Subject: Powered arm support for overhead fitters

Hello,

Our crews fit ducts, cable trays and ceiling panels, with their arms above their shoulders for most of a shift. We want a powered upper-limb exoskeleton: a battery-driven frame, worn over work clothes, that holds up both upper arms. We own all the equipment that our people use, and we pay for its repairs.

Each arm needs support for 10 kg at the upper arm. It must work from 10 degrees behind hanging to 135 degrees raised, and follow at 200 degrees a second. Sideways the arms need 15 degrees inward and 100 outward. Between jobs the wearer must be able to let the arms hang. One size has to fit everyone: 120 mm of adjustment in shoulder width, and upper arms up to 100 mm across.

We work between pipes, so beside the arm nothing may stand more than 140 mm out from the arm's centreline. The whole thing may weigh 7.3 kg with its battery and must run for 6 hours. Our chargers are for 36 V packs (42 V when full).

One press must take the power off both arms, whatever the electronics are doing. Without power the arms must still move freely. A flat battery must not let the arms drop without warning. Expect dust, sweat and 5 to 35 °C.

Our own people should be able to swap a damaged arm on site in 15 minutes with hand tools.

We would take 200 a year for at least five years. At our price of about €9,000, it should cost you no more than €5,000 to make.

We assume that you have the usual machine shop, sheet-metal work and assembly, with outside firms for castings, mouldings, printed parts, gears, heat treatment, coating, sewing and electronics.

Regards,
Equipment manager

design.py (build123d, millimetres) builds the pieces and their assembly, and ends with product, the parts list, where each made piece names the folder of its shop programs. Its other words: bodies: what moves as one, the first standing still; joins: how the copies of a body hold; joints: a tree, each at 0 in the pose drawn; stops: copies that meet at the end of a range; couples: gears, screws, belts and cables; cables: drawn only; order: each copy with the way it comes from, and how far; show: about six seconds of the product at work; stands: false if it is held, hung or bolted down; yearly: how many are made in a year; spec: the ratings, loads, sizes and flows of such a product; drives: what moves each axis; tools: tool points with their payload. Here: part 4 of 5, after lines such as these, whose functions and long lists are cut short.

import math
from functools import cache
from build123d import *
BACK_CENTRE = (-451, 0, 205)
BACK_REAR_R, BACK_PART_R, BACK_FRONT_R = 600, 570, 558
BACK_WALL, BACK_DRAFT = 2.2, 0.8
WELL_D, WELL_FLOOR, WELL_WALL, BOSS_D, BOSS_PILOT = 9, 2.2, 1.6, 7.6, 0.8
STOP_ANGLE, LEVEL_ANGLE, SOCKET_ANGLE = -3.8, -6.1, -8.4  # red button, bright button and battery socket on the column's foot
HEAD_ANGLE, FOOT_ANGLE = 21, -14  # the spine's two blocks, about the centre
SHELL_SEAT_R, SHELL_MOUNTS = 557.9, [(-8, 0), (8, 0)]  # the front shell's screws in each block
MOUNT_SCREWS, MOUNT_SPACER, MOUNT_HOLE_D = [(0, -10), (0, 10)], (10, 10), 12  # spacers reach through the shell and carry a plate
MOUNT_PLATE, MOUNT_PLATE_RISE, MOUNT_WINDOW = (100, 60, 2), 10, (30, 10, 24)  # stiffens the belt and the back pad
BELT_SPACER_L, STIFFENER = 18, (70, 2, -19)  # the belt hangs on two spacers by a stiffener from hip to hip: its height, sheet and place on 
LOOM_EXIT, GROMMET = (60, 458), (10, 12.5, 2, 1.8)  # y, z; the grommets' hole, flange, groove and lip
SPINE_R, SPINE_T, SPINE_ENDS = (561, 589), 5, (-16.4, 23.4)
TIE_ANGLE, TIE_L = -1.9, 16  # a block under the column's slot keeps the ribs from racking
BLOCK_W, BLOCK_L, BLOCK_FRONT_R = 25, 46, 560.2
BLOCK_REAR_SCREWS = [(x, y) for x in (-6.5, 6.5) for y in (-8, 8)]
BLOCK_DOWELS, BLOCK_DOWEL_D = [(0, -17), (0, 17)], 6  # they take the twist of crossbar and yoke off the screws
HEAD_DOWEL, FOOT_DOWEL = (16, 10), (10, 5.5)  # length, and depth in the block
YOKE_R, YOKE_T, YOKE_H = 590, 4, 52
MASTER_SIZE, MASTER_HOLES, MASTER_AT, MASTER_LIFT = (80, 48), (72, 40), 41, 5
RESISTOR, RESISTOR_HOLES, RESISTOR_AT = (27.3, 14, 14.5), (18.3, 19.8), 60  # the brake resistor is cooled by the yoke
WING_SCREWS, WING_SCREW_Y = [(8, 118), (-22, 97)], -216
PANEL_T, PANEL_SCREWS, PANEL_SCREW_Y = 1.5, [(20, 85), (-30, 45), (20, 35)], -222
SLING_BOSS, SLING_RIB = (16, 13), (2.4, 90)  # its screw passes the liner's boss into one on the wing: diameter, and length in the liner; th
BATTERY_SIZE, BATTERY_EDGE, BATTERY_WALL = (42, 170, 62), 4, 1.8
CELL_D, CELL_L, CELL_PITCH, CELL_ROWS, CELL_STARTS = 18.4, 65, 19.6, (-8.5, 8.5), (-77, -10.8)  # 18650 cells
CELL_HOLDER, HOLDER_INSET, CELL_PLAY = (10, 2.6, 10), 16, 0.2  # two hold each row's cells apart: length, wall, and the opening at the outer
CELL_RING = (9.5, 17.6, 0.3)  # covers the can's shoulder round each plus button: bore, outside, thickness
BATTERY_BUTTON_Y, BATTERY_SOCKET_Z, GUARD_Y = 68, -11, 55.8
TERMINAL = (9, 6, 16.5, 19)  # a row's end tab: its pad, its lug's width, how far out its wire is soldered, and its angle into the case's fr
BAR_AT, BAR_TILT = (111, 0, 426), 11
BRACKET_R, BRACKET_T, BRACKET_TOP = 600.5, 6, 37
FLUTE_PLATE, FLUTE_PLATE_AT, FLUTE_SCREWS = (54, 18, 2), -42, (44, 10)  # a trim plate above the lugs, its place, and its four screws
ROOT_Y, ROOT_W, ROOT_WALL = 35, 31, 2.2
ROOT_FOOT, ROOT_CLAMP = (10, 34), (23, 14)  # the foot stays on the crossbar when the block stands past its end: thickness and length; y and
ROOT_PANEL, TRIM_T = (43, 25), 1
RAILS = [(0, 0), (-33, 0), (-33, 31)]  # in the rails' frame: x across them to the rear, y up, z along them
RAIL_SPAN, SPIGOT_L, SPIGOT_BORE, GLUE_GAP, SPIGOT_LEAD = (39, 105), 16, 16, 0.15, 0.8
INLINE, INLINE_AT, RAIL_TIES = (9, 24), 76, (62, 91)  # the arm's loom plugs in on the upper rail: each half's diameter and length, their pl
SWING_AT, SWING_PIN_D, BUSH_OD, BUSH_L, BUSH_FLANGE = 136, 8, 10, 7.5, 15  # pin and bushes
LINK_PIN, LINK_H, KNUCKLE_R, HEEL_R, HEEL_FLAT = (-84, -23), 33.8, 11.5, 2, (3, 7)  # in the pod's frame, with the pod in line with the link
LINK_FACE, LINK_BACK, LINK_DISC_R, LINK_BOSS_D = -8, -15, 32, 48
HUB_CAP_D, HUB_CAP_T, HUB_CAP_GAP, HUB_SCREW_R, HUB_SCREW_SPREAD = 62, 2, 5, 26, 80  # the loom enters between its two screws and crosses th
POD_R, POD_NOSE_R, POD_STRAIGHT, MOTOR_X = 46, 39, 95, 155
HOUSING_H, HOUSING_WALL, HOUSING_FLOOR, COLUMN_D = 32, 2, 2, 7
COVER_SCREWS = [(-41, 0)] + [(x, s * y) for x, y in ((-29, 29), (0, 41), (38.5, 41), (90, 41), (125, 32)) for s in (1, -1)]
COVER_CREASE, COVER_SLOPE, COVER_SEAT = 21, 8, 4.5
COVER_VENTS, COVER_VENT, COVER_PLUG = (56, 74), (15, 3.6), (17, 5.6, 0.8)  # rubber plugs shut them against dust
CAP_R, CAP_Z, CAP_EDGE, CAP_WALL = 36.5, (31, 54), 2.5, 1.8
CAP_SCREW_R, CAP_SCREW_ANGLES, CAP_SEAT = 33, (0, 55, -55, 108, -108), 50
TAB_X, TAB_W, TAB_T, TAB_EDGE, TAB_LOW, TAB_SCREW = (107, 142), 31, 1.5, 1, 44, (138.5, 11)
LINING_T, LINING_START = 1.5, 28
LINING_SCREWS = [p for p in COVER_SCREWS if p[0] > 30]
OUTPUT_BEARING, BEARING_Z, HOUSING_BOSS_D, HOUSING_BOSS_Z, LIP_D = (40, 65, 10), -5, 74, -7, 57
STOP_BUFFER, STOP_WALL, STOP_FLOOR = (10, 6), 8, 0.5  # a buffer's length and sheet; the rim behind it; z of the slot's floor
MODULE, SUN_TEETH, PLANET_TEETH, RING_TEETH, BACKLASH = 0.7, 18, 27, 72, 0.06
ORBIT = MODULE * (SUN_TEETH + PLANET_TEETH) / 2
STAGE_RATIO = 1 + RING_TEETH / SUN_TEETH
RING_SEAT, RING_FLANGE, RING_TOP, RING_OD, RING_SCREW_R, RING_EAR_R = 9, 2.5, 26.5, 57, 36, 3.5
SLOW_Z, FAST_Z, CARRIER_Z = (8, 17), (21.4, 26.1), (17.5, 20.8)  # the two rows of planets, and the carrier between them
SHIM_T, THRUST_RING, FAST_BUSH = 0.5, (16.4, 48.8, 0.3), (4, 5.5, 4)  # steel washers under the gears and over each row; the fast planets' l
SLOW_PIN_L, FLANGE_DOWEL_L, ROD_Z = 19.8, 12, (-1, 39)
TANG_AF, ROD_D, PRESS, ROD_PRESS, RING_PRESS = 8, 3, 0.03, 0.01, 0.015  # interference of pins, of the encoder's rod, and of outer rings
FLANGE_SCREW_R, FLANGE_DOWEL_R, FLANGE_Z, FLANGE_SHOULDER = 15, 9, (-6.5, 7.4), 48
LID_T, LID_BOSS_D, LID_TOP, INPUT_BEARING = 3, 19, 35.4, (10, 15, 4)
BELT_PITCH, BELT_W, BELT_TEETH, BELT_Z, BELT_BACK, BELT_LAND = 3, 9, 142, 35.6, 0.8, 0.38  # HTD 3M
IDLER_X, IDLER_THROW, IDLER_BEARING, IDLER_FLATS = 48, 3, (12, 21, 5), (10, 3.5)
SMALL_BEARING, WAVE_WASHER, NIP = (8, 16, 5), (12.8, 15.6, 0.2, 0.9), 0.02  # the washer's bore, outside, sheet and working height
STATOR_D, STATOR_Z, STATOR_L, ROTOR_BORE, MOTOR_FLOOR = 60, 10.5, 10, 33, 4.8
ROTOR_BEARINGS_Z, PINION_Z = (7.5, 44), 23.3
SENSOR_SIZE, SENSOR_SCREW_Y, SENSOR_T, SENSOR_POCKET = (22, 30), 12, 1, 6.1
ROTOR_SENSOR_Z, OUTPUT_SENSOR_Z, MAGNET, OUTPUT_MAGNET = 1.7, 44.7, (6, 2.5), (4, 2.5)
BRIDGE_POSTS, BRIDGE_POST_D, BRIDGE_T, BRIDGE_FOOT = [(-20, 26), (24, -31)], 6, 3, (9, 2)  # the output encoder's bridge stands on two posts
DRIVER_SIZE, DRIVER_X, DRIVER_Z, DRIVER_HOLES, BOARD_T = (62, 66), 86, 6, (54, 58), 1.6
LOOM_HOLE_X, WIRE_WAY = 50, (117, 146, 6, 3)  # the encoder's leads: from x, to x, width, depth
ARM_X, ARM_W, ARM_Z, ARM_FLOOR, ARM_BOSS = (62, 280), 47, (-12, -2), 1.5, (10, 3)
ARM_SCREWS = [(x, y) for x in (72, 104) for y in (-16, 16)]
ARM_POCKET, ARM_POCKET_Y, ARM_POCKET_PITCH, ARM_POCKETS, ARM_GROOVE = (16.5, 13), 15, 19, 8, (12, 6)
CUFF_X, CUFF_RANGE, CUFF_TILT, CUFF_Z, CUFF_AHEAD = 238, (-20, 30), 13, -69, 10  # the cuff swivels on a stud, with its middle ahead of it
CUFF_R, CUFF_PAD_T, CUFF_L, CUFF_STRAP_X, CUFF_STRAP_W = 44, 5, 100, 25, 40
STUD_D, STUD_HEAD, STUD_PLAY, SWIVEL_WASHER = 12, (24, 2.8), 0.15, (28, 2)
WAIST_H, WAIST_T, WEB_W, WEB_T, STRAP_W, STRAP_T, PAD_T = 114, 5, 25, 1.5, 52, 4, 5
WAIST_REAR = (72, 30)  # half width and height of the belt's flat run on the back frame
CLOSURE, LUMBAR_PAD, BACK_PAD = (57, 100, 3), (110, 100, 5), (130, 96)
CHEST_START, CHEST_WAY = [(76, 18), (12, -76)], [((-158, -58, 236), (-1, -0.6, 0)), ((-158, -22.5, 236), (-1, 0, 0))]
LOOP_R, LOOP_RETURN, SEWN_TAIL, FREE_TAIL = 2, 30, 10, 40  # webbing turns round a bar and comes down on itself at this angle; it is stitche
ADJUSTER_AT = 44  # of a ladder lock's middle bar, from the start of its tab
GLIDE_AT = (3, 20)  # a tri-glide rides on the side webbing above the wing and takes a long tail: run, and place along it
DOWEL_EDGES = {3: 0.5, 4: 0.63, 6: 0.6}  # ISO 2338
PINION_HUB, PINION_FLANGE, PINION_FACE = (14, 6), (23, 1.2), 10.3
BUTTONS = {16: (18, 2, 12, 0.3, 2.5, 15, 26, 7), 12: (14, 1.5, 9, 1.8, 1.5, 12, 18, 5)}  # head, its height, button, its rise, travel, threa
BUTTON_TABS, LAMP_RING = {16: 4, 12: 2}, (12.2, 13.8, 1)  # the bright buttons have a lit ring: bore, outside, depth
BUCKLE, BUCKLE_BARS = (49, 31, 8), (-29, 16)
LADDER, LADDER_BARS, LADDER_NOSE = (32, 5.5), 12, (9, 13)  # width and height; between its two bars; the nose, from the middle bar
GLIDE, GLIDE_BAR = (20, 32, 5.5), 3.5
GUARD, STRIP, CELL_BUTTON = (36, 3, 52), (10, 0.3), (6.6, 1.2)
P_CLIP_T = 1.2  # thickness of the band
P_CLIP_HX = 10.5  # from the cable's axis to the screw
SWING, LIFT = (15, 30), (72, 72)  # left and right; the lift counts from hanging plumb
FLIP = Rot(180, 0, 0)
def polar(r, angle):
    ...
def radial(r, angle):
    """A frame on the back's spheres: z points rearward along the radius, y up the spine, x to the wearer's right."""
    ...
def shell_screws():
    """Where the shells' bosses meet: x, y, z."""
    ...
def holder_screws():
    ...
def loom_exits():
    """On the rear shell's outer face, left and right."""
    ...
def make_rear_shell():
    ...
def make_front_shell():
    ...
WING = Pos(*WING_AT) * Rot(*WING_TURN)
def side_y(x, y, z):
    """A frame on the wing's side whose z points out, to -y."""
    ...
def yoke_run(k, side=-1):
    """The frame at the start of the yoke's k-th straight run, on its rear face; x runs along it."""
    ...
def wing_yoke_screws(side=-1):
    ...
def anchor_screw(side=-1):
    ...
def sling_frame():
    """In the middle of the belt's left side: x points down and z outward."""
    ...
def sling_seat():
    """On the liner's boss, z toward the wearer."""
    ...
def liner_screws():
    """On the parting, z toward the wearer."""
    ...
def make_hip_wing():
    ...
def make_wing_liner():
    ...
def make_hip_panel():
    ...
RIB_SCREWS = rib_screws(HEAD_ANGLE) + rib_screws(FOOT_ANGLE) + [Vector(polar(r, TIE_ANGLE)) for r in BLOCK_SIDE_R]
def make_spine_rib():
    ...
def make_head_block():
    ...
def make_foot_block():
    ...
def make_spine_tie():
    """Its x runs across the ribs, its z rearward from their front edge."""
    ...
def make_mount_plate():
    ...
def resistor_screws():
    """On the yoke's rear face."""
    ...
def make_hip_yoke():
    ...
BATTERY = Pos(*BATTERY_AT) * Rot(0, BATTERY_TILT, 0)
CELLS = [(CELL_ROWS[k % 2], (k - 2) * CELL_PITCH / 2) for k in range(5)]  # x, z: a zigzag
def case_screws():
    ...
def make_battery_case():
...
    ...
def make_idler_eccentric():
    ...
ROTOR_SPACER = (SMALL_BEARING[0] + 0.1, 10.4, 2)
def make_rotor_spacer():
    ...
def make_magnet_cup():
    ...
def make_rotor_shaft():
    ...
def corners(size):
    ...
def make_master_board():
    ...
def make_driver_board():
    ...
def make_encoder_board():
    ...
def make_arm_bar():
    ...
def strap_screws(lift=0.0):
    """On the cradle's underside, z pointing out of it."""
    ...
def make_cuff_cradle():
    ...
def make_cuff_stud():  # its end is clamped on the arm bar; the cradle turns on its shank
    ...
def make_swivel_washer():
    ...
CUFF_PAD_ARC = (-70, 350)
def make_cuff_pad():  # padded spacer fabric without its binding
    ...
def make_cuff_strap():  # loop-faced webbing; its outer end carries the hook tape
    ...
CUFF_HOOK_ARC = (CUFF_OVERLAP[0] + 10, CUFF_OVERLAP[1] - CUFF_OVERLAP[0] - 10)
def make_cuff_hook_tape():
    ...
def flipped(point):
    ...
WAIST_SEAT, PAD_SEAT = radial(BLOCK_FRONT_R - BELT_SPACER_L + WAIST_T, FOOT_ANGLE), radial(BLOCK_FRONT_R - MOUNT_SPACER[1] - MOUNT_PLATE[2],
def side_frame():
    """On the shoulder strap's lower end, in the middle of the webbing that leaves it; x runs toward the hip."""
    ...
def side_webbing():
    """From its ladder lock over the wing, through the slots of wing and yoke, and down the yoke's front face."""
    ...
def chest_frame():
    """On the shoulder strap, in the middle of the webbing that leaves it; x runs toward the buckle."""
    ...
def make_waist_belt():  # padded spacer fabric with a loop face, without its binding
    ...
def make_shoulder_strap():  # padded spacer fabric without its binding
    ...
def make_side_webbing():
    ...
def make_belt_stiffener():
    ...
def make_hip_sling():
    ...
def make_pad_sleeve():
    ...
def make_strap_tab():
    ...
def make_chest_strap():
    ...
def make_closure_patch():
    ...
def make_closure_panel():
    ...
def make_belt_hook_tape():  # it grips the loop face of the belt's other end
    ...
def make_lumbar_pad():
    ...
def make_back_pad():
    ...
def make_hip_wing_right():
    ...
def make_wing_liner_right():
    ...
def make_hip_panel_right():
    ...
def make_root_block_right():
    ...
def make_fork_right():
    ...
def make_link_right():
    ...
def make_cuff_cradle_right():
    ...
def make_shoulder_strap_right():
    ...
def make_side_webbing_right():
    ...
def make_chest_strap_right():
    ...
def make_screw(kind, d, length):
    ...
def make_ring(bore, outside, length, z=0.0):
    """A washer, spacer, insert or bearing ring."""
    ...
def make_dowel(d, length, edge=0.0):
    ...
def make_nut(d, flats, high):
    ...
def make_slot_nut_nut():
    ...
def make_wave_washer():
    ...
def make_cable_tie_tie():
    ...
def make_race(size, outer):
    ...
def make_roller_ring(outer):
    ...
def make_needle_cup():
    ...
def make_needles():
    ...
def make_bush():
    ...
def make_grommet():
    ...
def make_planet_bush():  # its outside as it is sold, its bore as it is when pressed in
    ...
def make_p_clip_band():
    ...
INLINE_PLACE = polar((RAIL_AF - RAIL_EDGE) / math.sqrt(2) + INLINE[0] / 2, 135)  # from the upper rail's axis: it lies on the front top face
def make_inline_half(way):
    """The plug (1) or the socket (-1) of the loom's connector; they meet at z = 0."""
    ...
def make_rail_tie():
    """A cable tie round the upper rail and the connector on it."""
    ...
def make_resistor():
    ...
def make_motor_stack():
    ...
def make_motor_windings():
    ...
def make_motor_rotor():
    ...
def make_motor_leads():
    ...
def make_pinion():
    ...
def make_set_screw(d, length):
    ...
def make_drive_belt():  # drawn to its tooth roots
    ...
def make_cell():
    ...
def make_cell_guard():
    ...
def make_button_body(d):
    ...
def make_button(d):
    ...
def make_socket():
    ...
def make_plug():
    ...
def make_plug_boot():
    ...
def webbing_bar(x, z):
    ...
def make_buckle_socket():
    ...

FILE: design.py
def make_buckle_plug():
    length, wide, high = BUCKLE
    with BuildPart() as plug:
        with BuildSketch():
            with Locations((0.1, 0)):
                RectangleRounded(length - wide + 1, wide, 1.5, align=(Align.MIN, Align.CENTER))
            with Locations((BUCKLE_BARS[1], 0)):
                Rectangle(9, WEB_W + 1, mode=Mode.SUBTRACT)
        extrude(amount=high / 2, both=True)
        webbing_bar(BUCKLE_BARS[1], LOOP_R - high / 2)
        with BuildSketch() as prong:  # each has a shoulder behind the socket's mouth
            Polygon((1, 10), (1, 12.8), (-6.2, 12.8), (-6.2, 15.5), (-13.7, 14.5), (-21.4, 7.4), (-21.4, 5.3), (-13.7, 10), align=None)
            mirror(prong.sketch, Plane.XZ)
            with Locations((-8, 0)):
                Rectangle(18, 3.7)
        extrude(amount=high / 2 - 1.6, both=True)
    return plug.part


def make_ladder_lock():
    """The webbing runs round its middle bar, and its nose pinches the tail on the part that pulls; the other bar is sewn in."""
    (wide, high), (near, far), tail_top = LADDER, LADDER_NOSE, 3 * WEB_T / 2 + 0.1 - LOOP_R - WEB_T / 2
    with BuildPart() as lock:
        with BuildSketch():
            with Locations((-far, 0)):
                RectangleRounded(far + LADDER_BARS + 3, wide, 1.5, align=(Align.MIN, Align.CENTER))
            Rectangle(60, WEB_W + 1, mode=Mode.SUBTRACT)
        extrude(amount=high / 2, both=True)
        with Locations((-far, 0, tail_top)):
            Box(far - near, WEB_W + 2, high / 2 - tail_top, align=(Align.MIN, Align.CENTER, Align.MIN))
        for x in (0, LADDER_BARS):
            webbing_bar(x, 0)
    return lock.part


def make_glide():
    """The webbing passes under its outer bars and over the middle one; it is drawn straight there."""
    length, wide, high = GLIDE
    with BuildPart() as glide:
        with BuildSketch():
            RectangleRounded(length, wide, 3)
            Rectangle(length, WEB_W + 1, mode=Mode.SUBTRACT)
        extrude(amount=high / 2, both=True)
        with Locations([(k * (length - GLIDE_BAR) / 2, 0, (1 if k else -1) * (high + WEB_T) / 4) for k in (-1, 0, 1)]):
            Box(GLIDE_BAR, WEB_W + 1, (high - WEB_T) / 2)
    return glide.part


# ======================================================================= where the copies stand
def right(place):
    """The frame that answers to one on the left."""
    plane = Plane(place)
    return Location(Plane(flipped(tuple(plane.origin)), x_dir=flipped(tuple(plane.x_dir)), z_dir=flipped(tuple(plane.z_dir))))


def left_and_right(*places):
    return [*places, *map(right, places)]


def each(frames, places):
    """Every place in the first frame, then in the next."""
    return [frame * place for frame in frames for place in places]


def spots(points, z, turn=Rot(0, 0, 0)):
    return [Pos(x, y, z) * turn for x, y in points]


def up(z):
    return [Pos(0, 0, z)]


SIDES = ("left", "right")
RAIL = BAR * RAIL_IN_BAR
SWING_PIN_AT = (RAIL_IN_BAR * Pos(PIN_X, sum(FORK_Y) / 2, SWING_AT)).position


def link_frame(swing):
    return BAR * Location(Plane(SWING_PIN_AT, x_dir=(*polar(-1, swing), 0), z_dir=(*polar(1, swing - 90), 0))) * Pos(-LINK_PIN[0], 0, -LINK_PIN[1])


LINKS = [link_frame(SWING[0]), right(link_frame(SWING[1]))]
TURNS = [way * (lift - 90 - BAR_TILT) for way, lift in zip((-1, 1), LIFT)]  # of each pod on its link
PODS = [link * Rot(0, 0, turn) for link, turn in zip(LINKS, TURNS)]
CUFFS = [pod * Pos(CUFF_X, 0, CUFF_Z) * Rot(0, 0, way * CUFF_TILT) * Pos(CUFF_AHEAD, 0) for pod, way in zip(PODS, (-1, 1))]
STUDS = each(PODS, [Pos(CUFF_X, 0, ARM_Z[0])])
ROTORS = each(PODS, [Pos(*MOTOR)])
IDLERS = each(PODS, [Pos(IDLER_X, IDLER_Y)])
FAST_CARRIERS = [pod * Rot(0, 0, -turn * STAGE_RATIO) for pod, turn in zip(PODS, TURNS)]
INPUTS = [pod * Rot(0, 0, -turn * STAGE_RATIO ** 2) for pod, turn in zip(PODS, TURNS)]


def planets(ratio):
    """The planets of both pods whose carrier turns ratio times as far as the link, each with its teeth in mesh."""
    angles = [(pod, -turn * ratio + 120 * k) for pod, turn in zip(PODS, TURNS) for k in range(3)]
    return [pod * Pos(*polar(ORBIT, angle)) * Rot(0, 0, angle * (1 - RING_TEETH / PLANET_TEETH)) for pod, angle in angles]


def cuff_sleeves(x, arc):
    return [cuff * Pos(x, 0, 0) * Rot(-start, 0, 0) for cuff, start in zip(CUFFS, (arc[0], -sum(arc)))]


def trim(place):
    """A flat piece on the left, and the same turned over on the right."""
    return [place, right(place) * Pos(0, 0, TRIM_T) * FLIP]


def terminal(end, y):
    """Where the wire meets the tab of a row's first (0) or last (-1) cell."""
    x, z = tuple(Vector(CELLS[end]) + Vector(polar(TERMINAL[2], TERMINAL[3] * (1 if end else -1))))[:2]
    return x, y, z


def cell_places():
    """Cells lie head to tail in two rows of five. Strips join their ends, and a tab stands out at each end of a row."""
    cells, strips, tabs = [], [], []
    for row, start in enumerate(CELL_STARTS):
        on_end = lambda at, to, far: BATTERY * Location(Plane((at[0], start + CELL_L * far, at[1]), x_dir=(to[0] - at[0], 0, to[1] - at[1]), z_dir=(0, 2 * far - 1, 0)))
        cells += [BATTERY * Pos(x, start + CELL_L * (k % 2), z) * Rot(90 if k % 2 else -90, 0, 0) for k, (x, z) in enumerate(CELLS)]
        strips += [on_end(((a[0] + b[0]) / 2, (a[1] + b[1]) / 2), b, (k + row + 1) % 2) for k, (a, b) in enumerate(zip(CELLS, CELLS[1:]))]
        tabs += [on_end(CELLS[end], terminal(end, 0)[::2], (row + end) % 2) for end in (0, -1)]
    return cells, strips, tabs


HERE = [Location()]
ALONG_X = [Location(Plane(at, z_dir=(1, 0, 0))) for at in shell_screws()]
HEAD, FOOT = (radial(BLOCK_FRONT_R, angle) for angle in (HEAD_ANGLE, FOOT_ANGLE))
RIB = Pos(*BACK_CENTRE) * Plane.XZ.location
MASTER = yoke_run(1) * Pos(MASTER_AT, 0, -YOKE_T - MASTER_LIFT) * FLIP
WING_SEATS = [side_y(x, WING_SCREW_Y, z) for x, z in WING_SCREWS]
STOP_BUTTON, LEVEL_BUTTON, BACK_SOCKET = (radial(BACK_REAR_R, angle) for angle in (STOP_ANGLE, LEVEL_ANGLE, SOCKET_ANGLE))
POWER_BUTTON, BATTERY_SOCKET = BATTERY * Pos(0, BATTERY_BUTTON_Y, BATTERY_SIZE[2] / 2), BATTERY * Pos(0, BATTERY_SIZE[1] / 2, BATTERY_SOCKET_Z) * Rot(-90, 0, 0)
NUT_SEATS = (-BACK_WALL - 0.1 - 3, -BATTERY_WALL - 3)  # on the column and on the battery
MOUNTS = [WAIST_SEAT * Pos(0, 0, -WAIST_T - MOUNT_PLATE[2]), PAD_SEAT]
RESISTOR_SEAT = yoke_run(1, 1) * Pos(RESISTOR_AT, 0, -YOKE_T) * FLIP
ANCHOR_SEATS = left_and_right(anchor_screw() * Pos(0, 0, -YOKE_T - WEB_T) * FLIP)
SLING_SEATS = left_and_right(sling_seat())
STRAP_TABS = left_and_right(side_frame().location, chest_frame()[0].location)
CLIP_SCREWS = [link * clip_screw(hand) for link, hand in zip(LINKS, (1, -1))]
STRAP_SCREW_SEATS = [CUFFS[0] * place for place in strap_screws(WEB_T)] + [CUFFS[1] * right(place) for place in strap_screws(WEB_T)]
HUBS = [link * Pos(0, 0, LINK_BACK) * Rot(0, 0, -side * HUB_SCREW_SPREAD) for side, link in enumerate(LINKS)]
UPPER_RAIL = RAIL * Pos(*RAILS[2])
SWING_PIN_FOOT = RAIL * Pos(PIN_X, FORK_Y[1] - PIN_L, SWING_AT) * Rot(-90, 0, 0)
ROOT_TOP = Vector(ROOT_OUTLINE[3]) - Vector(ROOT_OUTLINE[2])
BUCKLE_AT = Location(Plane(Vector(CHEST_WAY[-1][0][0] - (WEB_T + BUCKLE[2]) / 2, -sum(BUCKLE_BARS) / 2, CHEST_WAY[-1][0][2]), x_dir=(0, 1, 0), z_dir=(-1, 0, 0)))
CUFF_SEAT = ARM_Z[1] - ARM_GROOVE[1]

AT = {
    "Rear shell": HERE, "Front shell": HERE, "Shell insert": ALONG_X, "Shell screw": each(ALONG_X, up(WELL_FLOOR)),
    "Shell mount screw": each([radial(SHELL_SEAT_R, angle) for angle in (FOOT_ANGLE, HEAD_ANGLE)], spots(SHELL_MOUNTS, 0, FLIP)),
    "Spine rib": each([RIB], up(BLOCK_W / 2) + up(-BLOCK_W / 2 - SPINE_T)), "Head block": [HEAD], "Foot block": [FOOT], "Spine tie": [radial(SPINE_R[0], TIE_ANGLE)],
    "Rib screw": left_and_right(*[RIB * Pos(p.X, p.Y, BLOCK_W / 2 + SPINE_T) for p in RIB_SCREWS]),
    "Hip yoke": [radial(YOKE_R, FOOT_ANGLE)], "Yoke screw": each([radial(YOKE_R, FOOT_ANGLE)], spots(BLOCK_REAR_SCREWS, YOKE_T)),
    "Yoke dowel": each([radial(YOKE_R, FOOT_ANGLE)], spots(BLOCK_DOWELS, -FOOT_DOWEL[1])),
    "Master board": [MASTER], "Board spacer": each([MASTER], spots(corners(MASTER_HOLES), -MASTER_LIFT)),
    "Master screw": each([MASTER], spots(corners(MASTER_HOLES), BOARD_T)),
    "Brake resistor": [RESISTOR_SEAT], "Resistor screw": [place * Pos(0, 0, -YOKE_T - 2) * FLIP for place in resistor_screws()],
    "Left hip wing": [WING], "Right hip wing": [right(WING)], "Left wing liner": [WING], "Right wing liner": [right(WING)], "Left hip panel": HERE, "Right hip panel": HERE,
    "Wing screw": left_and_right(*each(wing_yoke_screws(), up(3))),
    "Wing insert": left_and_right(*liner_screws()), "Liner insert": left_and_right(*WING_SEATS),
    "Liner screw": left_and_right(*each(WING_SEATS + liner_screws(), up(3))),
    "Panel screw": left_and_right(*[side_y(x, PANEL_SCREW_Y + 2, z) * FLIP for x, z in PANEL_SCREWS]),
    "Stop button body": [STOP_BUTTON], "Stop button": [STOP_BUTTON], "Stop button nut": each([STOP_BUTTON], up(NUT_SEATS[0])),
    "Button body": [LEVEL_BUTTON, POWER_BUTTON], "Button": [LEVEL_BUTTON, POWER_BUTTON],
    "Button lamp": each([LEVEL_BUTTON, POWER_BUTTON], up(BUTTONS[16][1] - LAMP_RING[2])),
    "Button nut": [at * Pos(0, 0, z) for at, z in zip((LEVEL_BUTTON, POWER_BUTTON), NUT_SEATS)],
    "Socket": [BACK_SOCKET, BATTERY_SOCKET], "Socket nut": [at * Pos(0, 0, z) for at, z in zip((BACK_SOCKET, BATTERY_SOCKET), NUT_SEATS)],
    "Plug": [BACK_SOCKET, BATTERY_SOCKET], "Plug boot": [BACK_SOCKET, BATTERY_SOCKET],
    "Battery holder": [BATTERY], "Holder screw": each(holder_screws(), up(HOLDER_GRIP)),
    "Battery case": [BATTERY], "Battery lid": [BATTERY], "Battery screw": each([BATTERY], case_screws()),
    "Cell": cell_places()[0], "Cell strip": cell_places()[1], "Cell tab": cell_places()[2], "Cell ring": each(cell_places()[0], up(CELL_L - CELL_BUTTON[1])),
    "Cell holder": [BATTERY * Pos(0, start + end, 0) * Rot(90, 0, 0) for start in CELL_STARTS for end in (HOLDER_INSET + CELL_HOLDER[0], CELL_L - HOLDER_INSET)],
    "Cell barrier": [BATTERY * Pos(0, start + CELL_L + STRIP[1], 0) * Rot(-90, 0, 0) for start in CELL_STARTS],
    "Cell guard": [BATTERY * Pos(BATTERY_SIZE[0] / 2 - BATTERY_WALL - GUARD[0] / 2, GUARD_Y + GUARD[1] / 2, 0)],
    "Crossbar": [BRACKET], "Crossbar screw": each([BRACKET], spots(BLOCK_REAR_SCREWS, BRACKET_T)), "Crossbar dowel": each([BRACKET], spots(BLOCK_DOWELS, -HEAD_DOWEL[1])),
    "Fluted plate": [BRACKET * Pos(0, FLUTE_PLATE_AT, BRACKET_T)], "Fluted plate screw": each([BRACKET], spots(flute_screws(), BRACKET_T + FLUTE_PLATE[2])),
    "Waist belt": HERE, "Closure patch": HERE, "Closure panel": HERE, "Belt hook tape": HERE, "Belt stiffener": HERE,
    "Hip sling": left_and_right(sling_frame()), "Sling insert": each(SLING_SEATS, up(-SLING_BOSS[1])),
    "Sling washer": each(SLING_SEATS, up(WEB_T)), "Sling screw": each(SLING_SEATS, up(WEB_T + 1.2)),
    "Lumbar pad": [MOUNTS[0] * Pos(0, WAIST_REAR[1], -LUMBAR_PAD[2])], "Back pad": [PAD_SEAT * Pos(0, MOUNT_PLATE_RISE, -PAD_T)],
    "Pad sleeve": [PAD_SEAT], "Mount plate": MOUNTS, "Mount spacer": each(MOUNTS[1:], spots(MOUNT_SCREWS, MOUNT_PLATE[2])), "Mount screw": each(MOUNTS[1:], spots(MOUNT_SCREWS, 0, FLIP)),
    "Belt spacer": each(MOUNTS[:1], spots(MOUNT_SCREWS, MOUNT_PLATE[2])), "Belt screw": each(MOUNTS[:1], spots(MOUNT_SCREWS, 0, FLIP)),
    "Anchor washer": ANCHOR_SEATS, "Anchor screw": each(ANCHOR_SEATS, up(1)), "Strap tab": STRAP_TABS,
    "Left shoulder strap": HERE, "Right shoulder strap": HERE, "Left side webbing": HERE, "Right side webbing": HERE, "Left chest strap": HERE, "Right chest strap": HERE,
    "Buckle socket": [BUCKLE_AT], "Buckle plug": [BUCKLE_AT],
    "Strap adjuster": each(STRAP_TABS, [Pos(ADJUSTER_AT, 0, LOOP_R + WEB_T / 2) * Rot(0, 0, 180)]),
    "Webbing glide": left_and_right(side_webbing().runs[GLIDE_AT[0]].location * Pos(GLIDE_AT[1], 0)),

    "Left root block": [RAIL], "Right root block": [right(RAIL)], "Left fork": [RAIL], "Right fork": [right(RAIL)],
    "Root cover": trim(RAIL * ROOT_INNER.location * Pos(0, 0, -TRIM_T)),
    "Root panel": trim(RAIL * ROOT_INNER.location * Location(Plane(Vector(ROOT_OUTLINE[2]) + ROOT_TOP / 2 + Vector(0, 0, ROOT_W / 2), x_dir=ROOT_TOP,
            z_dir=(ROOT_TOP.Y, -ROOT_TOP.X, 0)))),
    "Root screw": left_and_right(RAIL * root_screw() * Pos(0, 0, 1)), "Root washer": left_and_right(RAIL * root_screw()), "Drain screw": left_and_right(RAIL * root_plug()),
    "Root nut": left_and_right(RAIL * root_screw() * Pos(0, 0, -ROOT_FOOT[0] - 5) * Rot(0, 0, 180)),
    "Loom plug": left_and_right(UPPER_RAIL * Pos(*INLINE_PLACE, INLINE_AT)), "Loom socket": left_and_right(UPPER_RAIL * Pos(*INLINE_PLACE, INLINE_AT)),
    "Rail cable tie": each([UPPER_RAIL], [Pos(0, 0, z) for z in RAIL_TIES]) + each([right(UPPER_RAIL)], [Pos(0, 0, z) * FLIP for z in RAIL_TIES]),
    "Loom clip": each(CLIP_SCREWS, [Pos(-P_CLIP_HX, 0)]), "Clip screw": each(CLIP_SCREWS, up(2 * P_CLIP_T + 0.2)),
    "Rail": left_and_right(*each([RAIL], spots(RAILS, RAIL_SPAN[0]))),
    "Swing pin": left_and_right(SWING_PIN_FOOT), "Swing washer": left_and_right(SWING_PIN_FOOT * FLIP), "Swing screw": left_and_right(SWING_PIN_FOOT * FLIP * Pos(0, 0, 1)),
    "Left link": LINKS[:1], "Right link": LINKS[1:], "Link insert": LINKS, "Hub cap": each(HUBS, up(-HUB_CAP_GAP - HUB_CAP_T)),
    "Hub spacer": each(HUBS, spots(HUB_SCREWS, -HUB_CAP_GAP)), "Hub screw": each(HUBS, spots(HUB_SCREWS, -HUB_CAP_GAP - HUB_CAP_T, FLIP)),
    "Swing bush": each(LINKS, [Pos(LINK_PIN[0], side * LINK_H / 2, LINK_PIN[1]) * Rot(-90 * side, 0, 0) for side in (-1, 1)]),
    "Flange screw": each(LINKS, spots(FLANGE_SCREWS, LINK_BACK, FLIP)), "Flange dowel": each(LINKS, spots(FLANGE_DOWELS, DOWEL_FLOOR - FLANGE_DOWEL_L)),
    "Stop buffer": each(PODS, [Rot(0, 0, 180 + STOP_HALF) * Pos(0, 0, STOP_FLOOR - STOP_BUFFER[1]), Rot(0, 0, 180 - STOP_HALF) * Pos(0, 0, STOP_FLOOR) * FLIP]),
    "Output carrier": LINKS, "Output bearing inner ring": each(LINKS, up(BEARING_Z)), "Output bearing outer ring": each(PODS, up(BEARING_Z)),
    "Slow planet pin": each(LINKS, spots(PLANET_PLACES, SLOW_PIN_FLOOR)), "Needles": each(LINKS, spots(PLANET_PLACES, SLOW_Z[0])),
    "Slow planet": each(planets(1), up(SLOW_Z[0])), "Needle cup": each(planets(1), up(SLOW_Z[0])),
    "Slow planet shim": each(LINKS, spots(PLANET_PLACES, FLANGE_Z[1])), "Sun shim": each(LINKS, up(FLANGE_Z[1])),
    "Thrust ring": each(PODS, up(SLOW_Z[1] + 0.1) + up(RING_TOP - THRUST_RING[2])),
    "Fast planet shim": each(FAST_CARRIERS, spots(PLANET_PLACES, CARRIER_Z[1])), "Planet bush": each(planets(STAGE_RATIO), up(FAST_Z[0])),
    "Encoder rod": each(LINKS, up(ROD_Z[0])), "Magnet cup": LINKS, "Output magnet": each(LINKS, up(MAGNET_TOP - OUTPUT_MAGNET[1])),
    "Slow sun": FAST_CARRIERS, "Fast carrier": FAST_CARRIERS, "Fast planet pin": each(FAST_CARRIERS, spots(PLANET_PLACES, CARRIER_Z[0])),
    "Fast planet": each(planets(STAGE_RATIO), up(FAST_Z[0])), "Fast sun": INPUTS, "Belt wheel": INPUTS,
    "Input bearing inner ring": each(PODS, up(INPUT_Z) + up(INPUT_Z + INPUT_BEARING[2])), "Input bearing outer ring": each(PODS, up(INPUT_Z) + up(INPUT_Z + INPUT_BEARING[2])),
    "Pod housing": PODS, "Pod cover": PODS, "Pod lining": each(PODS, up(-LINING_T)), "Ring gear": PODS, "Reducer lid": PODS,
    "Cover plug": [pod * Pos(x, way * POD_R, VENT_Z) * Rot(-90 * way, 0, 0) for pod in PODS for way in (-1, 1) for x in COVER_VENTS],
    "Ring screw": each(PODS, spots(RING_SCREWS[1::2], RING_SEAT + RING_FLANGE)), "Lid screw": each(PODS, spots(RING_SCREWS[::2], LID_Z)),
    "Cover screw": each(PODS, spots(COVER_SCREWS, HOUSING_H + COVER_SEAT)), "Lining screw": each(PODS, spots(LINING_SCREWS, -LINING_T, FLIP)),
    "Motor cap": ROTORS, "Cap screw": each(PODS, spots(CAP_SCREWS, CAP_SEAT)), "Cap tab": PODS, "Tab screw": each(PODS, spots(TAB_SCREWS, CAP_Z[1] + TAB_T)),
    "Motor stack": each(ROTORS, up(STATOR_Z)), "Motor windings": each(ROTORS, up(STATOR_Z)), "Motor leads": each(ROTORS, up(STATOR_Z)),
    "Motor rotor": each(ROTORS, up(STATOR_Z)),
    "Rotor shaft": ROTORS, "Rotor magnet": each(ROTORS, up(SHAFT_END)), "Pinion": each(ROTORS, up(PINION_Z)),
    "Rotor spacer": each(ROTORS, up(ROTOR_BEARINGS_Z[1] - ROTOR_SPACER[2])),
    "Wave washer": each(ROTORS, up(ROTOR_BEARINGS_Z[1] + SMALL_BEARING[2])),
    "Pinion screw": each(ROTORS, [Pos(SHAFT_R - SHAFT_FLAT + 3, 0, PINION_Z + PINION_HUB[1] / 2) * Rot(0, 90, 0)]),
    "Rotor bearing inner ring": each(ROTORS, [Pos(0, 0, z) for z in ROTOR_BEARINGS_Z]), "Rotor bearing outer ring": each(ROTORS, [Pos(0, 0, z) for z in ROTOR_BEARINGS_Z]),
    "Drive belt": each(PODS, up(BELT_Z - BELT_W / 2)), "Idler eccentric": IDLERS,
    "Idler inner ring": each(IDLERS, up(IDLER_Z) + up(BELT_Z)), "Idler outer ring": each(IDLERS, up(IDLER_Z) + up(BELT_Z)),
    "Idler screw": each(PODS, spots([IDLER_SCREW], IDLER_TOP)),
    "Driver board": each(PODS, [Pos(DRIVER_X, 0, DRIVER_Z)]), "Driver screw": each(PODS, spots(DRIVER_SCREWS, DRIVER_Z + BOARD_T)),
    "Rotor encoder": each(ROTORS, up(ROTOR_SENSOR_Z)), "Rotor encoder screw": each(ROTORS, spots(SENSOR_SCREWS, ROTOR_SENSOR_Z, FLIP)),
    "Output encoder": each(PODS, [Pos(0, 0, OUTPUT_SENSOR_Z + SENSOR_T) * Rot(0, 180, 0)]),
    "Encoder bridge": PODS, "Bridge screw": each(PODS, spots(BRIDGE_POSTS, LID_TOP + BRIDGE_T)),

    "Encoder insert": each(PODS, spots(SENSOR_SCREWS, OUTPUT_SENSOR_Z)), "Output encoder screw": each(PODS, spots(SENSOR_SCREWS, OUTPUT_SENSOR_Z + SENSOR_T)),
    "Grommet": each(PODS, [Pos(LOOM_HOLE_X, 0)]), "Pod cable tie": each(PODS, [Pos(LOOM_HOLE_X, 0, 6.5) * Rot(-90, 0, 0)]),
    "Column grommet": each(loom_exits(), up(-(BACK_WALL + GROMMET[2]) / 2)), "Column cable tie": each(loom_exits(), [Pos(0, 0, -7.5) * Rot(90, 0, 0)]),
    "Arm bar": PODS, "Arm screw": each(PODS, spots(ARM_SCREWS, ARM_Z[0], FLIP)),
    "Left cuff cradle": CUFFS[:1], "Right cuff cradle": CUFFS[1:], "Cuff stud": STUDS, "Swivel washer": each(STUDS, up(-SWIVEL_WASHER[1])),
    "Cuff washer": each(PODS, [Pos(CUFF_X, 0, CUFF_SEAT)]), "Cuff screw": each(PODS, [Pos(CUFF_X, 0, CUFF_SEAT + 1)]),
    "Cuff pad": cuff_sleeves(0, CUFF_PAD_ARC), "Cuff hook tape": cuff_sleeves(CUFF_STRAP_X, CUFF_HOOK_ARC),
    "Cuff strap": [cuff * Pos(CUFF_STRAP_X, 0) * Rot(0, 0, 180 * side) for side, cuff in enumerate(CUFFS)],
    "Strap washer": STRAP_SCREW_SEATS, "Strap screw": each(STRAP_SCREW_SEATS, up(0.5)),
}


def placed(name, piece):
    return [place * piece for place in AT[name]]


if __name__ == "__main__":
    assembly = Compound(children=[
        *placed("Rear shell", make_rear_shell()),  # Rear shell
        *placed("Front shell", make_front_shell()),  # Front shell
        *placed("Shell insert", make_ring(3, 4, 4, -4)),  # Shell insert
        *placed("Shell screw", make_screw("ISO4762", 3, 8)),  # Shell screw
        *placed("Shell mount screw", make_screw("ISO7380", 3, 8)),  # Shell mount screw
        *placed("Spine rib", make_spine_rib()),  # Spine rib
        *placed("Head block", make_head_block()),  # Head block
        *placed("Foot block", make_foot_block()),  # Foot block
        *placed("Spine tie", make_spine_tie()),  # Spine tie
        *placed("Rib screw", make_screw("ISO7380", 5, 12)),  # Rib screw
        *placed("Hip yoke", make_hip_yoke()),  # Hip yoke
        *placed("Yoke screw", make_screw("ISO7380", 5, 12)),  # Yoke screw
        *placed("Yoke dowel", make_dowel(BLOCK_DOWEL_D, FOOT_DOWEL[0], DOWEL_EDGES[BLOCK_DOWEL_D])),  # Yoke dowel
        *placed("Master board", make_master_board()),  # Master board
        *placed("Board spacer", make_ring(3.2, 6, MASTER_LIFT)),  # Board spacer
        *placed("Master screw", make_screw("ISO4762", 3, 10)),  # Master screw
        *placed("Brake resistor", make_resistor()),  # Brake resistor
        *placed("Resistor screw", make_screw("ISO4762", 3, 6)),  # Resistor screw
        *placed("Left hip wing", make_hip_wing()),  # Left hip wing
        *placed("Right hip wing", make_hip_wing_right()),  # Right hip wing
        *placed("Left wing liner", make_wing_liner()),  # Left wing liner
        *placed("Right wing liner", make_wing_liner_right()),  # Right wing liner
        *placed("Left hip panel", make_hip_panel()),  # Left hip panel
        *placed("Right hip panel", make_hip_panel_right()),  # Right hip panel
        *placed("Wing screw", make_screw("ISO4762", 3, 6)),  # Wing screw
        *placed("Wing insert", make_ring(3, 4, 4, -4)),  # Wing insert
        *placed("Liner insert", make_ring(3, 4, 4, -4)),  # Liner insert
        *placed("Liner screw", make_screw("ISO4762", 3, 8)),  # Liner screw
        *placed("Panel screw", make_screw("TAPPING", 2.9, 9.5)),  # Panel screw
        *placed("Stop button body", make_button_body(12)),  # Stop button body
        *placed("Stop button", make_button(12)),  # Stop button
        *placed("Stop button nut", make_nut(12, 14, 3)),  # Stop button nut
        *placed("Button body", make_button_body(16)),  # Button body
        *placed("Button", make_button(16)),  # Button
        *placed("Button lamp", make_ring(*LAMP_RING)),  # Button lamp
        *placed("Button nut", make_nut(16, 18, 3)),  # Button nut
        *placed("Socket", make_socket()),  # Socket
        *placed("Socket nut", make_nut(12, 14, 3)),  # Socket nut
        *placed("Plug", make_plug()),  # Plug
        *placed("Plug boot", make_plug_boot()),  # Plug boot
        *placed("Battery holder", make_battery_holder()),  # Battery holder
        *placed("Holder screw", make_screw("ISO10642", 4, 12)),  # Holder screw
        *placed("Battery case", make_battery_case()),  # Battery case
        *placed("Battery lid", make_battery_lid()),  # Battery lid
        *placed("Battery screw", make_screw("ISO7050", 2.2, 9.5)),  # Battery screw
        *placed("Cell", make_cell()),  # Cell
        *placed("Cell strip", make_cell_strip()),  # Cell strip
        *placed("Cell tab", make_cell_tab()),  # Cell tab
        *placed("Cell ring", make_ring(*CELL_RING)),  # Cell ring
        *placed("Cell holder", make_cell_holder()),  # Cell holder
        *placed("Cell barrier", make_cell_barrier()),  # Cell barrier
        *placed("Cell guard", make_cell_guard()),  # Cell guard
        *placed("Crossbar", make_crossbar()),  # Crossbar
        *placed("Crossbar screw", make_screw("ISO10642", 5, 16)),  # Crossbar screw
        *placed("Crossbar dowel", make_dowel(BLOCK_DOWEL_D, HEAD_DOWEL[0], DOWEL_EDGES[BLOCK_DOWEL_D])),  # Crossbar dowel
        *placed("Fluted plate", make_fluted_plate()),  # Fluted plate
        *placed("Fluted plate screw", make_screw("ISO7380", 2.5, 6)),  # Fluted plate screw
        *placed("Waist belt", make_waist_belt()),  # Waist belt
        *placed("Closure patch", make_closure_patch()),  # Closure patch
        *placed("Closure panel", make_closure_panel()),  # Closure panel
        *placed("Belt hook tape", make_belt_hook_tape()),  # Belt hook tape
        *placed("Belt stiffener", make_belt_stiffener()),  # Belt stiffener
        *placed("Hip sling", make_hip_sling()),  # Hip sling
        *placed("Sling insert", make_ring(5, 6, 8, -8)),  # Sling insert
        *placed("Sling washer", make_ring(5.3, 15, 1.2)),  # Sling washer
        *placed("Sling screw", make_screw("ISO7380", 5, 25)),  # Sling screw
        *placed("Lumbar pad", make_lumbar_pad()),  # Lumbar pad
        *placed("Back pad", make_back_pad()),  # Back pad
        *placed("Pad sleeve", make_pad_sleeve()),  # Pad sleeve
        *placed("Mount plate", make_mount_plate()),  # Mount plate
        *placed("Mount spacer", make_ring(5.3, *MOUNT_SPACER)),  # Mount spacer
        *placed("Mount screw", make_screw("ISO7380", 5, 20)),  # Mount screw
        *placed("Belt spacer", make_ring(5.3, MOUNT_SPACER[0], BELT_SPACER_L)),  # Belt spacer
        *placed("Belt screw", make_screw("ISO7380", 5, 30)),  # Belt screw
        *placed("Left shoulder strap", make_shoulder_strap()),  # Left shoulder strap
        *placed("Right shoulder strap", make_shoulder_strap_right()),  # Right shoulder strap
        *placed("Left side webbing", make_side_webbing()),  # Left side webbing
        *placed("Right side webbing", make_side_webbing_right()),  # Right side webbing
        *placed("Anchor washer", make_ring(4.3, 12, 1)),  # Anchor washer
        *placed("Anchor screw", make_screw("ISO7380", 4, 6)),  # Anchor screw
        *placed("Strap tab", make_strap_tab()),  # Strap tab
        *placed("Left chest strap", make_chest_strap()),  # Left chest strap
        *placed("Right chest strap", make_chest_strap_right()),  # Right chest strap
        *placed("Buckle socket", make_buckle_socket()),  # Buckle socket
        *placed("Buckle plug", make_buckle_plug()),  # Buckle plug
        *placed("Strap adjuster", make_ladder_lock()),  # Strap adjuster
        *placed("Webbing glide", make_glide()),  # Webbing glide
        *placed("Left root block", make_root_block()),  # Left root block
        *placed("Right root block", make_root_block_right()),  # Right root block
        *placed("Left fork", make_fork()),  # Left fork
        *placed("Right fork", make_fork_right()),  # Right fork
        *placed("Root cover", make_root_cover()),  # Root cover
        *placed("Root panel", make_root_panel()),  # Root panel
        *placed("Root screw", make_screw("ISO4762", 5, 20)),  # Root screw
        *placed("Root washer", make_ring(5.3, 10, 1)),  # Root washer
        *placed("Drain screw", make_screw("ISO4762", 3, 6)),  # Drain screw
        *placed("Root nut", make_slot_nut_nut()),  # Root nut
        *placed("Loom plug", make_inline_half(1)),  # Loom plug
        *placed("Loom socket", make_inline_half(-1)),  # Loom socket
        *placed("Rail cable tie", make_rail_tie()),  # Rail cable tie
        *placed("Loom clip", make_p_clip_band()),  # Loom clip
        *placed("Clip screw", make_screw("ISO7380", 4, 8)),  # Clip screw
        *placed("Rail", make_rail()),  # Rail
        *placed("Swing pin", make_swing_pin()),  # Swing pin
        *placed("Swing washer", make_ring(4.3, 12, 1)),  # Swing washer
        *placed("Swing screw", make_screw("ISO7380", 4, 8)),  # Swing screw
        *placed("Left link", make_link()),  # Left link
        *placed("Right link", make_link_right()),  # Right link
        *placed("Link insert", make_link_insert()),  # Link insert
        *placed("Hub cap", make_hub_cap()),  # Hub cap
        *placed("Hub spacer", make_ring(3.2, 6, HUB_CAP_GAP)),  # Hub spacer
        *placed("Hub screw", make_screw("ISO7380", 3, 12)),  # Hub screw
        *placed("Swing bush", make_bush()),  # Swing bush
        *placed("Flange screw", make_screw("ISO10642", 4, 16)),  # Flange screw
        *placed("Flange dowel", make_dowel(4, FLANGE_DOWEL_L, DOWEL_EDGES[4])),  # Flange dowel
        *placed("Stop buffer", make_stop_buffer()),  # Stop buffer
        *placed("Output carrier", make_output_carrier()),  # Output carrier
        *placed("Output bearing inner ring", make_roller_ring(outer=False)),  # Output bearing inner ring
        *placed("Output bearing outer ring", make_roller_ring(outer=True)),  # Output bearing outer ring
        *placed("Slow planet pin", make_dowel(SLOW_PIN_D, SLOW_PIN_L)),  # Slow planet pin
        *placed("Needles", make_needles()),  # Needles
        *placed("Needle cup", make_needle_cup()),  # Needle cup
        *placed("Slow planet", make_slow_planet()),  # Slow planet
        *placed("Slow planet shim", make_ring(SLOW_PIN_D + 0.1, 10, SHIM_T)),  # Slow planet shim
        *placed("Sun shim", make_ring(ROD_D + 0.1, 6, SHIM_T)),  # Sun shim
        *placed("Thrust ring", make_thrust_ring()),  # Thrust ring
        *placed("Encoder rod", make_dowel(ROD_D, ROD_Z[1] - ROD_Z[0], DOWEL_EDGES[ROD_D])),  # Encoder rod
        *placed("Magnet cup", make_magnet_cup()),  # Magnet cup
        *placed("Output magnet", make_dowel(*OUTPUT_MAGNET)),  # Output magnet
        *placed("Slow sun", make_slow_sun()),  # Slow sun
        *placed("Fast carrier", make_fast_carrier()),  # Fast carrier
        *placed("Fast planet pin", make_dowel(FAST_PIN_D, 8)),  # Fast planet pin
        *placed("Fast planet", make_fast_planet()),  # Fast planet
        *placed("Fast planet shim", make_ring(FAST_PIN_D + 0.1, 8, SHIM_T)),  # Fast planet shim
        *placed("Planet bush", make_planet_bush()),  # Planet bush
        *placed("Fast sun", make_fast_sun()),  # Fast sun
        *placed("Belt wheel", make_belt_wheel()),  # Belt wheel
        *placed("Input bearing inner ring", make_race(INPUT_BEARING, outer=False)),  # Input bearing inner ring
        *placed("Input bearing outer ring", make_race(INPUT_BEARING, outer=True)),  # Input bearing outer ring
        *placed("Pod housing", make_pod_housing()),  # Pod housing
        *placed("Pod cover", make_pod_cover()),  # Pod cover
        *placed("Cover plug", make_cover_plug()),  # Cover plug
        *placed("Pod lining", make_pod_lining()),  # Pod lining
        *placed("Ring gear", make_ring_gear()),  # Ring gear
        *placed("Reducer lid", make_reducer_lid()),  # Reducer lid
        *placed("Ring screw", make_screw("ISO4762", 3, 6)),  # Ring screw
        *placed("Lid screw", make_screw("ISO10642", 3, 25)),  # Lid screw
        *placed("Cover screw", make_screw("ISO4762", 3, 10)),  # Cover screw
        *placed("Lining screw", make_screw("ISO7380", 2.5, 6)),  # Lining screw
        *placed("Motor cap", make_motor_cap()),  # Motor cap
        *placed("Cap screw", make_screw("ISO4762", 2.5, 25)),  # Cap screw
        *placed("Cap tab", make_cap_tab()),  # Cap tab
        *placed("Tab screw", make_screw("ISO7045", 2, 6)),  # Tab screw
        *placed("Motor stack", make_motor_stack()),  # Motor stack
        *placed("Motor windings", make_motor_windings()),  # Motor windings
        *placed("Motor leads", make_motor_leads()),  # Motor leads
        *placed("Motor rotor", make_motor_rotor()),  # Motor rotor
        *placed("Rotor shaft", make_rotor_shaft()),  # Rotor shaft
        *placed("Rotor magnet", make_dowel(*MAGNET)),  # Rotor magnet
        *placed("Pinion", make_pinion()),  # Pinion
        *placed("Rotor spacer", make_rotor_spacer()),  # Rotor spacer
        *placed("Wave washer", make_wave_washer()),  # Wave washer
        *placed("Pinion screw", make_set_screw(3, 3)),  # Pinion screw
        *placed("Rotor bearing inner ring", make_race(SMALL_BEARING, outer=False)),  # Rotor bearing inner ring
        *placed("Rotor bearing outer ring", make_race(SMALL_BEARING, outer=True)),  # Rotor bearing outer ring
        *placed("Idler inner ring", make_race(IDLER_BEARING, outer=False)),  # Idler inner ring
        *placed("Idler outer ring", make_race(IDLER_BEARING, outer=True)),  # Idler outer ring
        *placed("Drive belt", make_drive_belt()),  # Drive belt
        *placed("Idler eccentric", make_idler_eccentric()),  # Idler eccentric
        *placed("Idler screw", make_screw("ISO4762", 3, 20)),  # Idler screw
        *placed("Driver board", make_driver_board()),  # Driver board
        *placed("Driver screw", make_screw("ISO7380", 2.5, 6)),  # Driver screw
        *placed("Rotor encoder", make_encoder_board()),  # Rotor encoder
        *placed("Rotor encoder screw", make_screw("ISO7045", 2, 4)),  # Rotor encoder screw
        *placed("Output encoder", make_encoder_board()),  # Output encoder
        *placed("Encoder bridge", make_encoder_bridge()),  # Encoder bridge
        *placed("Bridge screw", make_screw("ISO7380", 2.5, 8)),  # Bridge screw
        *placed("Encoder insert", make_ring(2, 3, 3, -3)),  # Encoder insert
        *placed("Output encoder screw", make_screw("ISO7045", 2, 4)),  # Output encoder screw
        *placed("Grommet", make_grommet()),  # Grommet
        *placed("Pod cable tie", make_cable_tie_tie()),  # Pod cable tie
        *placed("Column cable tie", make_cable_tie_tie()),  # Column cable tie
        *placed("Column grommet", make_grommet()),  # Column grommet
        *placed("Arm bar", make_arm_bar()),  # Arm bar
        *placed("Arm screw", make_screw("ISO10642", 4, 16)),  # Arm screw
        *placed("Left cuff cradle", make_cuff_cradle()),  # Left cuff cradle
        *placed("Right cuff cradle", make_cuff_cradle_right()),  # Right cuff cradle
        *placed("Cuff stud", make_cuff_stud()),  # Cuff stud
        *placed("Swivel washer", make_swivel_washer()),  # Swivel washer
        *placed("Cuff washer", make_ring(5.3, 10, 1)),  # Cuff washer
        *placed("Cuff screw", make_screw("ISO4762", 5, 10)),  # Cuff screw
        *placed("Cuff pad", make_cuff_pad()),  # Cuff pad
        *placed("Cuff strap", make_cuff_strap()),  # Cuff strap
        *placed("Cuff hook tape", make_cuff_hook_tape()),  # Cuff hook tape
        *placed("Strap washer", make_ring(3.2, 7, 0.5)),  # Strap washer
        *placed("Strap screw", make_screw("ISO7380", 3, 5)),  # Strap screw
    ])


# ======================================================================= product
AL6061, AL7075, GEAR_STEEL = "aluminium 6061-T6", "aluminium 7075-T6", "case-hardening steel 16MnCr5"
GREY, DARK, BLACK, CLOTH = "#6a6f75 plastic", "#35373b plastic", "black plastic", "#17181c fabric"
BRIGHT, ANODISED_BLACK, BLACK_STEEL = "aluminium", "#1d1e21 anodised aluminium", "blackened steel"
FRAMELESS_MOTOR = "frameless torque motor 60 x 10, 36 V, 0.5 N m rated, 1.4 N m peak, Hall sensors, winding thermistor, short leads"
ROLLER_BEARING = "crossed roller bearing 40 x 65 x 10, split outer ring, sealed, 10.6 kN"
NEEDLE_BEARING, THIN_BEARING = "needle roller bearing HK0509, drawn cup, 2.4 kN", "sealed ball bearing 6700-2RS, 10 x 15 x 4"
PUSH_BUTTON = "stainless panel push button M16, momentary, contact for 36 V 3 A, ring lit by a red and a green LED of 0.04 W, four tabs"
STOP_SWITCH = "panel push button 12 mm, latching, normally closed, raised, red, 2 A"
PANEL_SOCKET, CABLE_PLUG = "keyed push-pull panel socket, 4 poles, 60 V 12 A", "keyed push-pull cable plug, 4 poles, 60 V 12 A, with bend relief"
CHEST_BUCKLE, M4_WASHER = "flat chest buckle for 25 mm webbing, side release, acetal", "large or penny washer ISO7093 M4, 12 x 1, zinc steel"
M3_SPACER, ENCODER_MAGNET = "aluminium round spacer M3 x 5, plain, outside 6", "encoder magnet 6 x 2.5, neodymium, magnetised across its diameter"
INLINE_CONNECTOR, SPLIT_GROMMET = "overmoulded inline connector, keyed plug and socket, 4 poles, 60 V 10 A", "split rubber grommet for a 10 mm hole, 10 x 5, 2 mm panel"


def made(folder, material, finish, **more):
    return {"folder": folder, "material": material, "finish": finish, **more}


def bought(name, **more):
    return {"bought": name, **more}


def thread(male, d, pitch, z0, z1):
    return [{"male": male, "d": d, "pitch": pitch, "from": [0, 0, z0], "to": [0, 0, z1]}]


PIECES = {
    "Rear shell": made("rear_shell", "ABS", GREY),
    "Front shell": made("front_shell", "ABS", GREY),
    "Shell insert": bought("INSERT M3x4"),
    "Shell screw": bought("ISO4762 M3x8", finish=BLACK_STEEL),
    "Shell mount screw": bought("ISO7380 M3x8", finish=BLACK_STEEL),
    "Spine rib": made("spine_rib", AL7075, BRIGHT),
    "Head block": made("head_block", AL6061, BRIGHT),
    "Foot block": made("foot_block", AL6061, BRIGHT),
    "Spine tie": made("spine_tie", AL6061, BRIGHT),
    "Rib screw": bought("ISO7380 M5x12"),
    "Hip yoke": made("hip_yoke", AL7075, BRIGHT),
    "Yoke screw": bought("ISO7380 M5x12"),
    "Yoke dowel": bought("ISO2338 6x10"),
    "Master board": made("master_board", "FR4", "green"),
    "Board spacer": bought(M3_SPACER, material="aluminium", finish="plain aluminium", grams=0.3),
    "Master screw": bought("ISO4762 M3x10"),
    "Brake resistor": bought("wirewound resistor 12 ohm, 25 W, aluminium housing, 250 W for 2 s", material="aluminium", finish="#c8a040 anodised aluminium", grams=14),
    "Resistor screw": bought("ISO4762 M3x6"),
    "Left hip wing": made("hip_wing", "PA12", GREY),
    "Right hip wing": made("hip_wing_right", "PA12", GREY),
    "Left wing liner": made("wing_liner", "PA12", GREY),
    "Right wing liner": made("wing_liner_right", "PA12", GREY),
    "Left hip panel": made("hip_panel", "PA12", DARK),
    "Right hip panel": made("hip_panel_right", "PA12", DARK),
    "Wing screw": bought("ISO4762 M3x6", finish=BLACK_STEEL),
    "Wing insert": bought("INSERT M3x4"),
    "Liner insert": bought("INSERT M3x4"),
    "Liner screw": bought("ISO4762 M3x8", finish=BLACK_STEEL),
    "Panel screw": bought("TAPPING 2.9x9.5"),
    "Stop button body": bought(STOP_SWITCH, material="aluminium", finish="#b02830 paint", grams=4, threads=thread(True, 12, 0.75, 0, -12)),
    "Stop button": bought(STOP_SWITCH, material="aluminium", finish="#b02830 paint", grams=0.8),
    "Stop button nut": bought(STOP_SWITCH, material="nickel brass", finish="nickel", grams=1.1, threads=thread(False, 12, 0.75, 0, 3)),
    "Button body": bought(PUSH_BUTTON, material="stainless steel 304", finish="stainless steel", grams=13.7, threads=thread(True, 16, 1, 0, -15)),
    "Button": bought(PUSH_BUTTON, material="stainless steel 304", finish="stainless steel", grams=2.3),
    "Button lamp": bought(PUSH_BUTTON, material="PC", finish="white plastic", grams=0.04),
    "Button nut": bought(PUSH_BUTTON, material="nickel brass", finish="nickel", grams=2.4, threads=thread(False, 16, 1, 0, 3)),
    "Socket": bought(PANEL_SOCKET, material="brass", finish="#2878d0 paint", grams=7, threads=thread(True, 12, 1, 0, -10)),
    "Socket nut": bought(PANEL_SOCKET, material="brass", finish="nickel", grams=1.1, threads=thread(False, 12, 1, 0, 3)),
    "Plug": bought(CABLE_PLUG, material="brass", finish="chrome", grams=14),
    "Plug boot": bought(CABLE_PLUG, material="TPU", finish="#2878d0 plastic", grams=0.8),
    "Battery holder": made("battery_holder", "PA12", BLACK),
    "Holder screw": bought("ISO10642 M4x12", finish=BLACK_STEEL),
    "Battery case": made("battery_case", "PA12", GREY),
    "Battery lid": made("battery_lid", "PA12", GREY),
    "Battery screw": bought("countersunk tapping screw ISO 7050 2.2 x 9.5", material="steel", finish=BLACK_STEEL, grams=0.25, threads=thread(True, 2.2, -0.8, -1.1, -9.5)),
    "Cell": bought("lithium-ion cell 18650, 3.6 V 3.5 Ah 10 A, steel can", material="steel DC01", finish="nickel", grams=48),
    "Cell strip": made("cell_strip", "steel DC01", "bright steel"),
    "Cell tab": made("cell_tab", "steel DC01", "bright steel"),
    "Cell ring": bought("insulating ring for the plus end of an 18650, fish paper, self-adhesive, 17.6 x 9.5 x 0.3", material="card", finish="#5c7a62 paint", grams=0.06),
    "Cell holder": made("cell_holder", "PA12", BLACK),
    "Cell barrier": made("cell_barrier", "PC", BLACK),
    "Cell guard": bought("lithium-ion protection board (BMS) 10S 36 V 10 A with thermistor, fuse, switch input and charge lamp output", material="FR4", finish="green", grams=14),
    "Crossbar": made("crossbar", AL7075, ANODISED_BLACK),
    "Crossbar screw": bought("ISO10642 M5x16", finish=BLACK_STEEL),
    "Crossbar dowel": bought("ISO2338 6x16"),
    "Fluted plate": made("fluted_plate", "PA12", DARK),
    "Fluted plate screw": bought("ISO7380 M2.5x6"),
    "Waist belt": made("waist_belt", "fabric", CLOTH),
    "Closure patch": made("closure_patch", "fabric", "#26282e fabric"),
    "Closure panel": made("closure_panel", "fabric", "#26282e fabric"),
    "Belt hook tape": bought("hook tape 100 mm, nylon, sew-on, cut to 90", material="fabric", finish=CLOTH, grams=3),
    "Belt stiffener": made("belt_stiffener", "PP", BLACK),
    "Hip sling": made("hip_sling", "fabric", CLOTH),
    "Sling insert": bought("INSERT M5x8"),
    "Sling washer": bought("large or penny washer ISO7093 M5, 15 x 1.2, zinc steel", material="mild steel", finish="zinc steel", grams=1.5),
    "Sling screw": bought("ISO7380 M5x25", finish=BLACK_STEEL),
    "Lumbar pad": made("lumbar_pad", "fabric", CLOTH),
    "Back pad": made("back_pad", "fabric", CLOTH),
    "Pad sleeve": made("pad_sleeve", "fabric", CLOTH),
    "Mount plate": made("mount_plate", AL6061, ANODISED_BLACK),
    "Mount spacer": bought("aluminium round spacer M5 x 10, plain, outside 10", material="aluminium", finish=ANODISED_BLACK, grams=1.5),
    "Mount screw": bought("ISO7380 M5x20", finish=BLACK_STEEL),
    "Belt spacer": bought("aluminium round spacer M5 x 18, plain, outside 10", material="aluminium", finish=ANODISED_BLACK, grams=2.7),
    "Belt screw": bought("ISO7380 M5x30", finish=BLACK_STEEL),
    "Left shoulder strap": made("shoulder_strap", "fabric", CLOTH),
    "Right shoulder strap": made("shoulder_strap_right", "fabric", CLOTH),
    "Left side webbing": made("side_webbing", "fabric", CLOTH),
    "Right side webbing": made("side_webbing_right", "fabric", CLOTH),
    "Anchor washer": bought(M4_WASHER, material="mild steel", finish="zinc steel", grams=0.77),
    "Anchor screw": bought("ISO7380 M4x6"),
    "Strap tab": made("strap_tab", "fabric", CLOTH),
    "Left chest strap": made("chest_strap", "fabric", CLOTH),
    "Right chest strap": made("chest_strap_right", "fabric", CLOTH),
    "Buckle socket": bought(CHEST_BUCKLE, material="pom", finish=BLACK, grams=3.2),
    "Buckle plug": bought(CHEST_BUCKLE, material="pom", finish=BLACK, grams=2.8),
    "Strap adjuster": bought("ladder lock for 25 mm webbing, acetal, black", material="pom", finish=BLACK, grams=2.7),
    "Webbing glide": bought("tri-glide strap adjuster 25 mm, acetal, black", material="pom", finish=BLACK, grams=2),
    "Left root block": made("root_block", AL7075, BRIGHT),
    "Right root block": made("root_block_right", AL7075, BRIGHT),
    "Left fork": made("fork", AL7075, BRIGHT),
    "Right fork": made("fork_right", AL7075, BRIGHT),
    "Root cover": made("root_cover", "ABS", DARK),
    "Root panel": made("root_panel", "ABS", DARK),
    "Root screw": bought("ISO4762 M5x20", finish=BLACK_STEEL),
    "Root washer": bought("ISO7089 M5", finish=BLACK_STEEL),
    "Drain screw": bought("ISO4762 M3x6", finish=BLACK_STEEL),
    "Root nut": bought("T-slot nut for profile, slot 5, M5, drop-in with ball, steel", material="mild steel", finish="zinc steel", grams=2.2,
                       threads=thread(False, 5, 0.8, 0.8, -3.7)),
    "Loom plug": bought(INLINE_CONNECTOR, material="PVC", finish=BLACK, grams=3),
    "Loom socket": bought(INLINE_CONNECTOR, material="PVC", finish=BLACK, grams=2.5),
    "Rail cable tie": bought("cable tie 2.5 x 160, nylon, 80 N", material="pa66", finish=BLACK, grams=0.4, flexible=True),
    "Loom clip": bought("nylon P-clip for 5 mm cable, 10 wide, M4", material="pa66", finish=BLACK, grams=0.55),
    "Clip screw": bought("ISO7380 M4x8", finish=BLACK_STEEL),
    "Rail": bought("carbon fibre octagonal tube 22 x 1.5, cut to 66", material="carbon fibre", finish=DARK, grams=11),
    "Swing pin": made("swing_pin", "stainless steel 420", "ground steel"),
    "Swing washer": bought(M4_WASHER, material="mild steel", finish="zinc steel", grams=0.77),
    "Swing screw": bought("ISO7380 M4x8"),
    "Left link": made("link", AL7075, BRIGHT),
    "Right link": made("link_right", AL7075, BRIGHT),
    "Link insert": made("link_insert", "PA12", DARK),
    "Hub cap": made("hub_cap", AL6061, ANODISED_BLACK),
    "Hub spacer": bought(M3_SPACER, material="aluminium", finish="plain aluminium", grams=0.3),
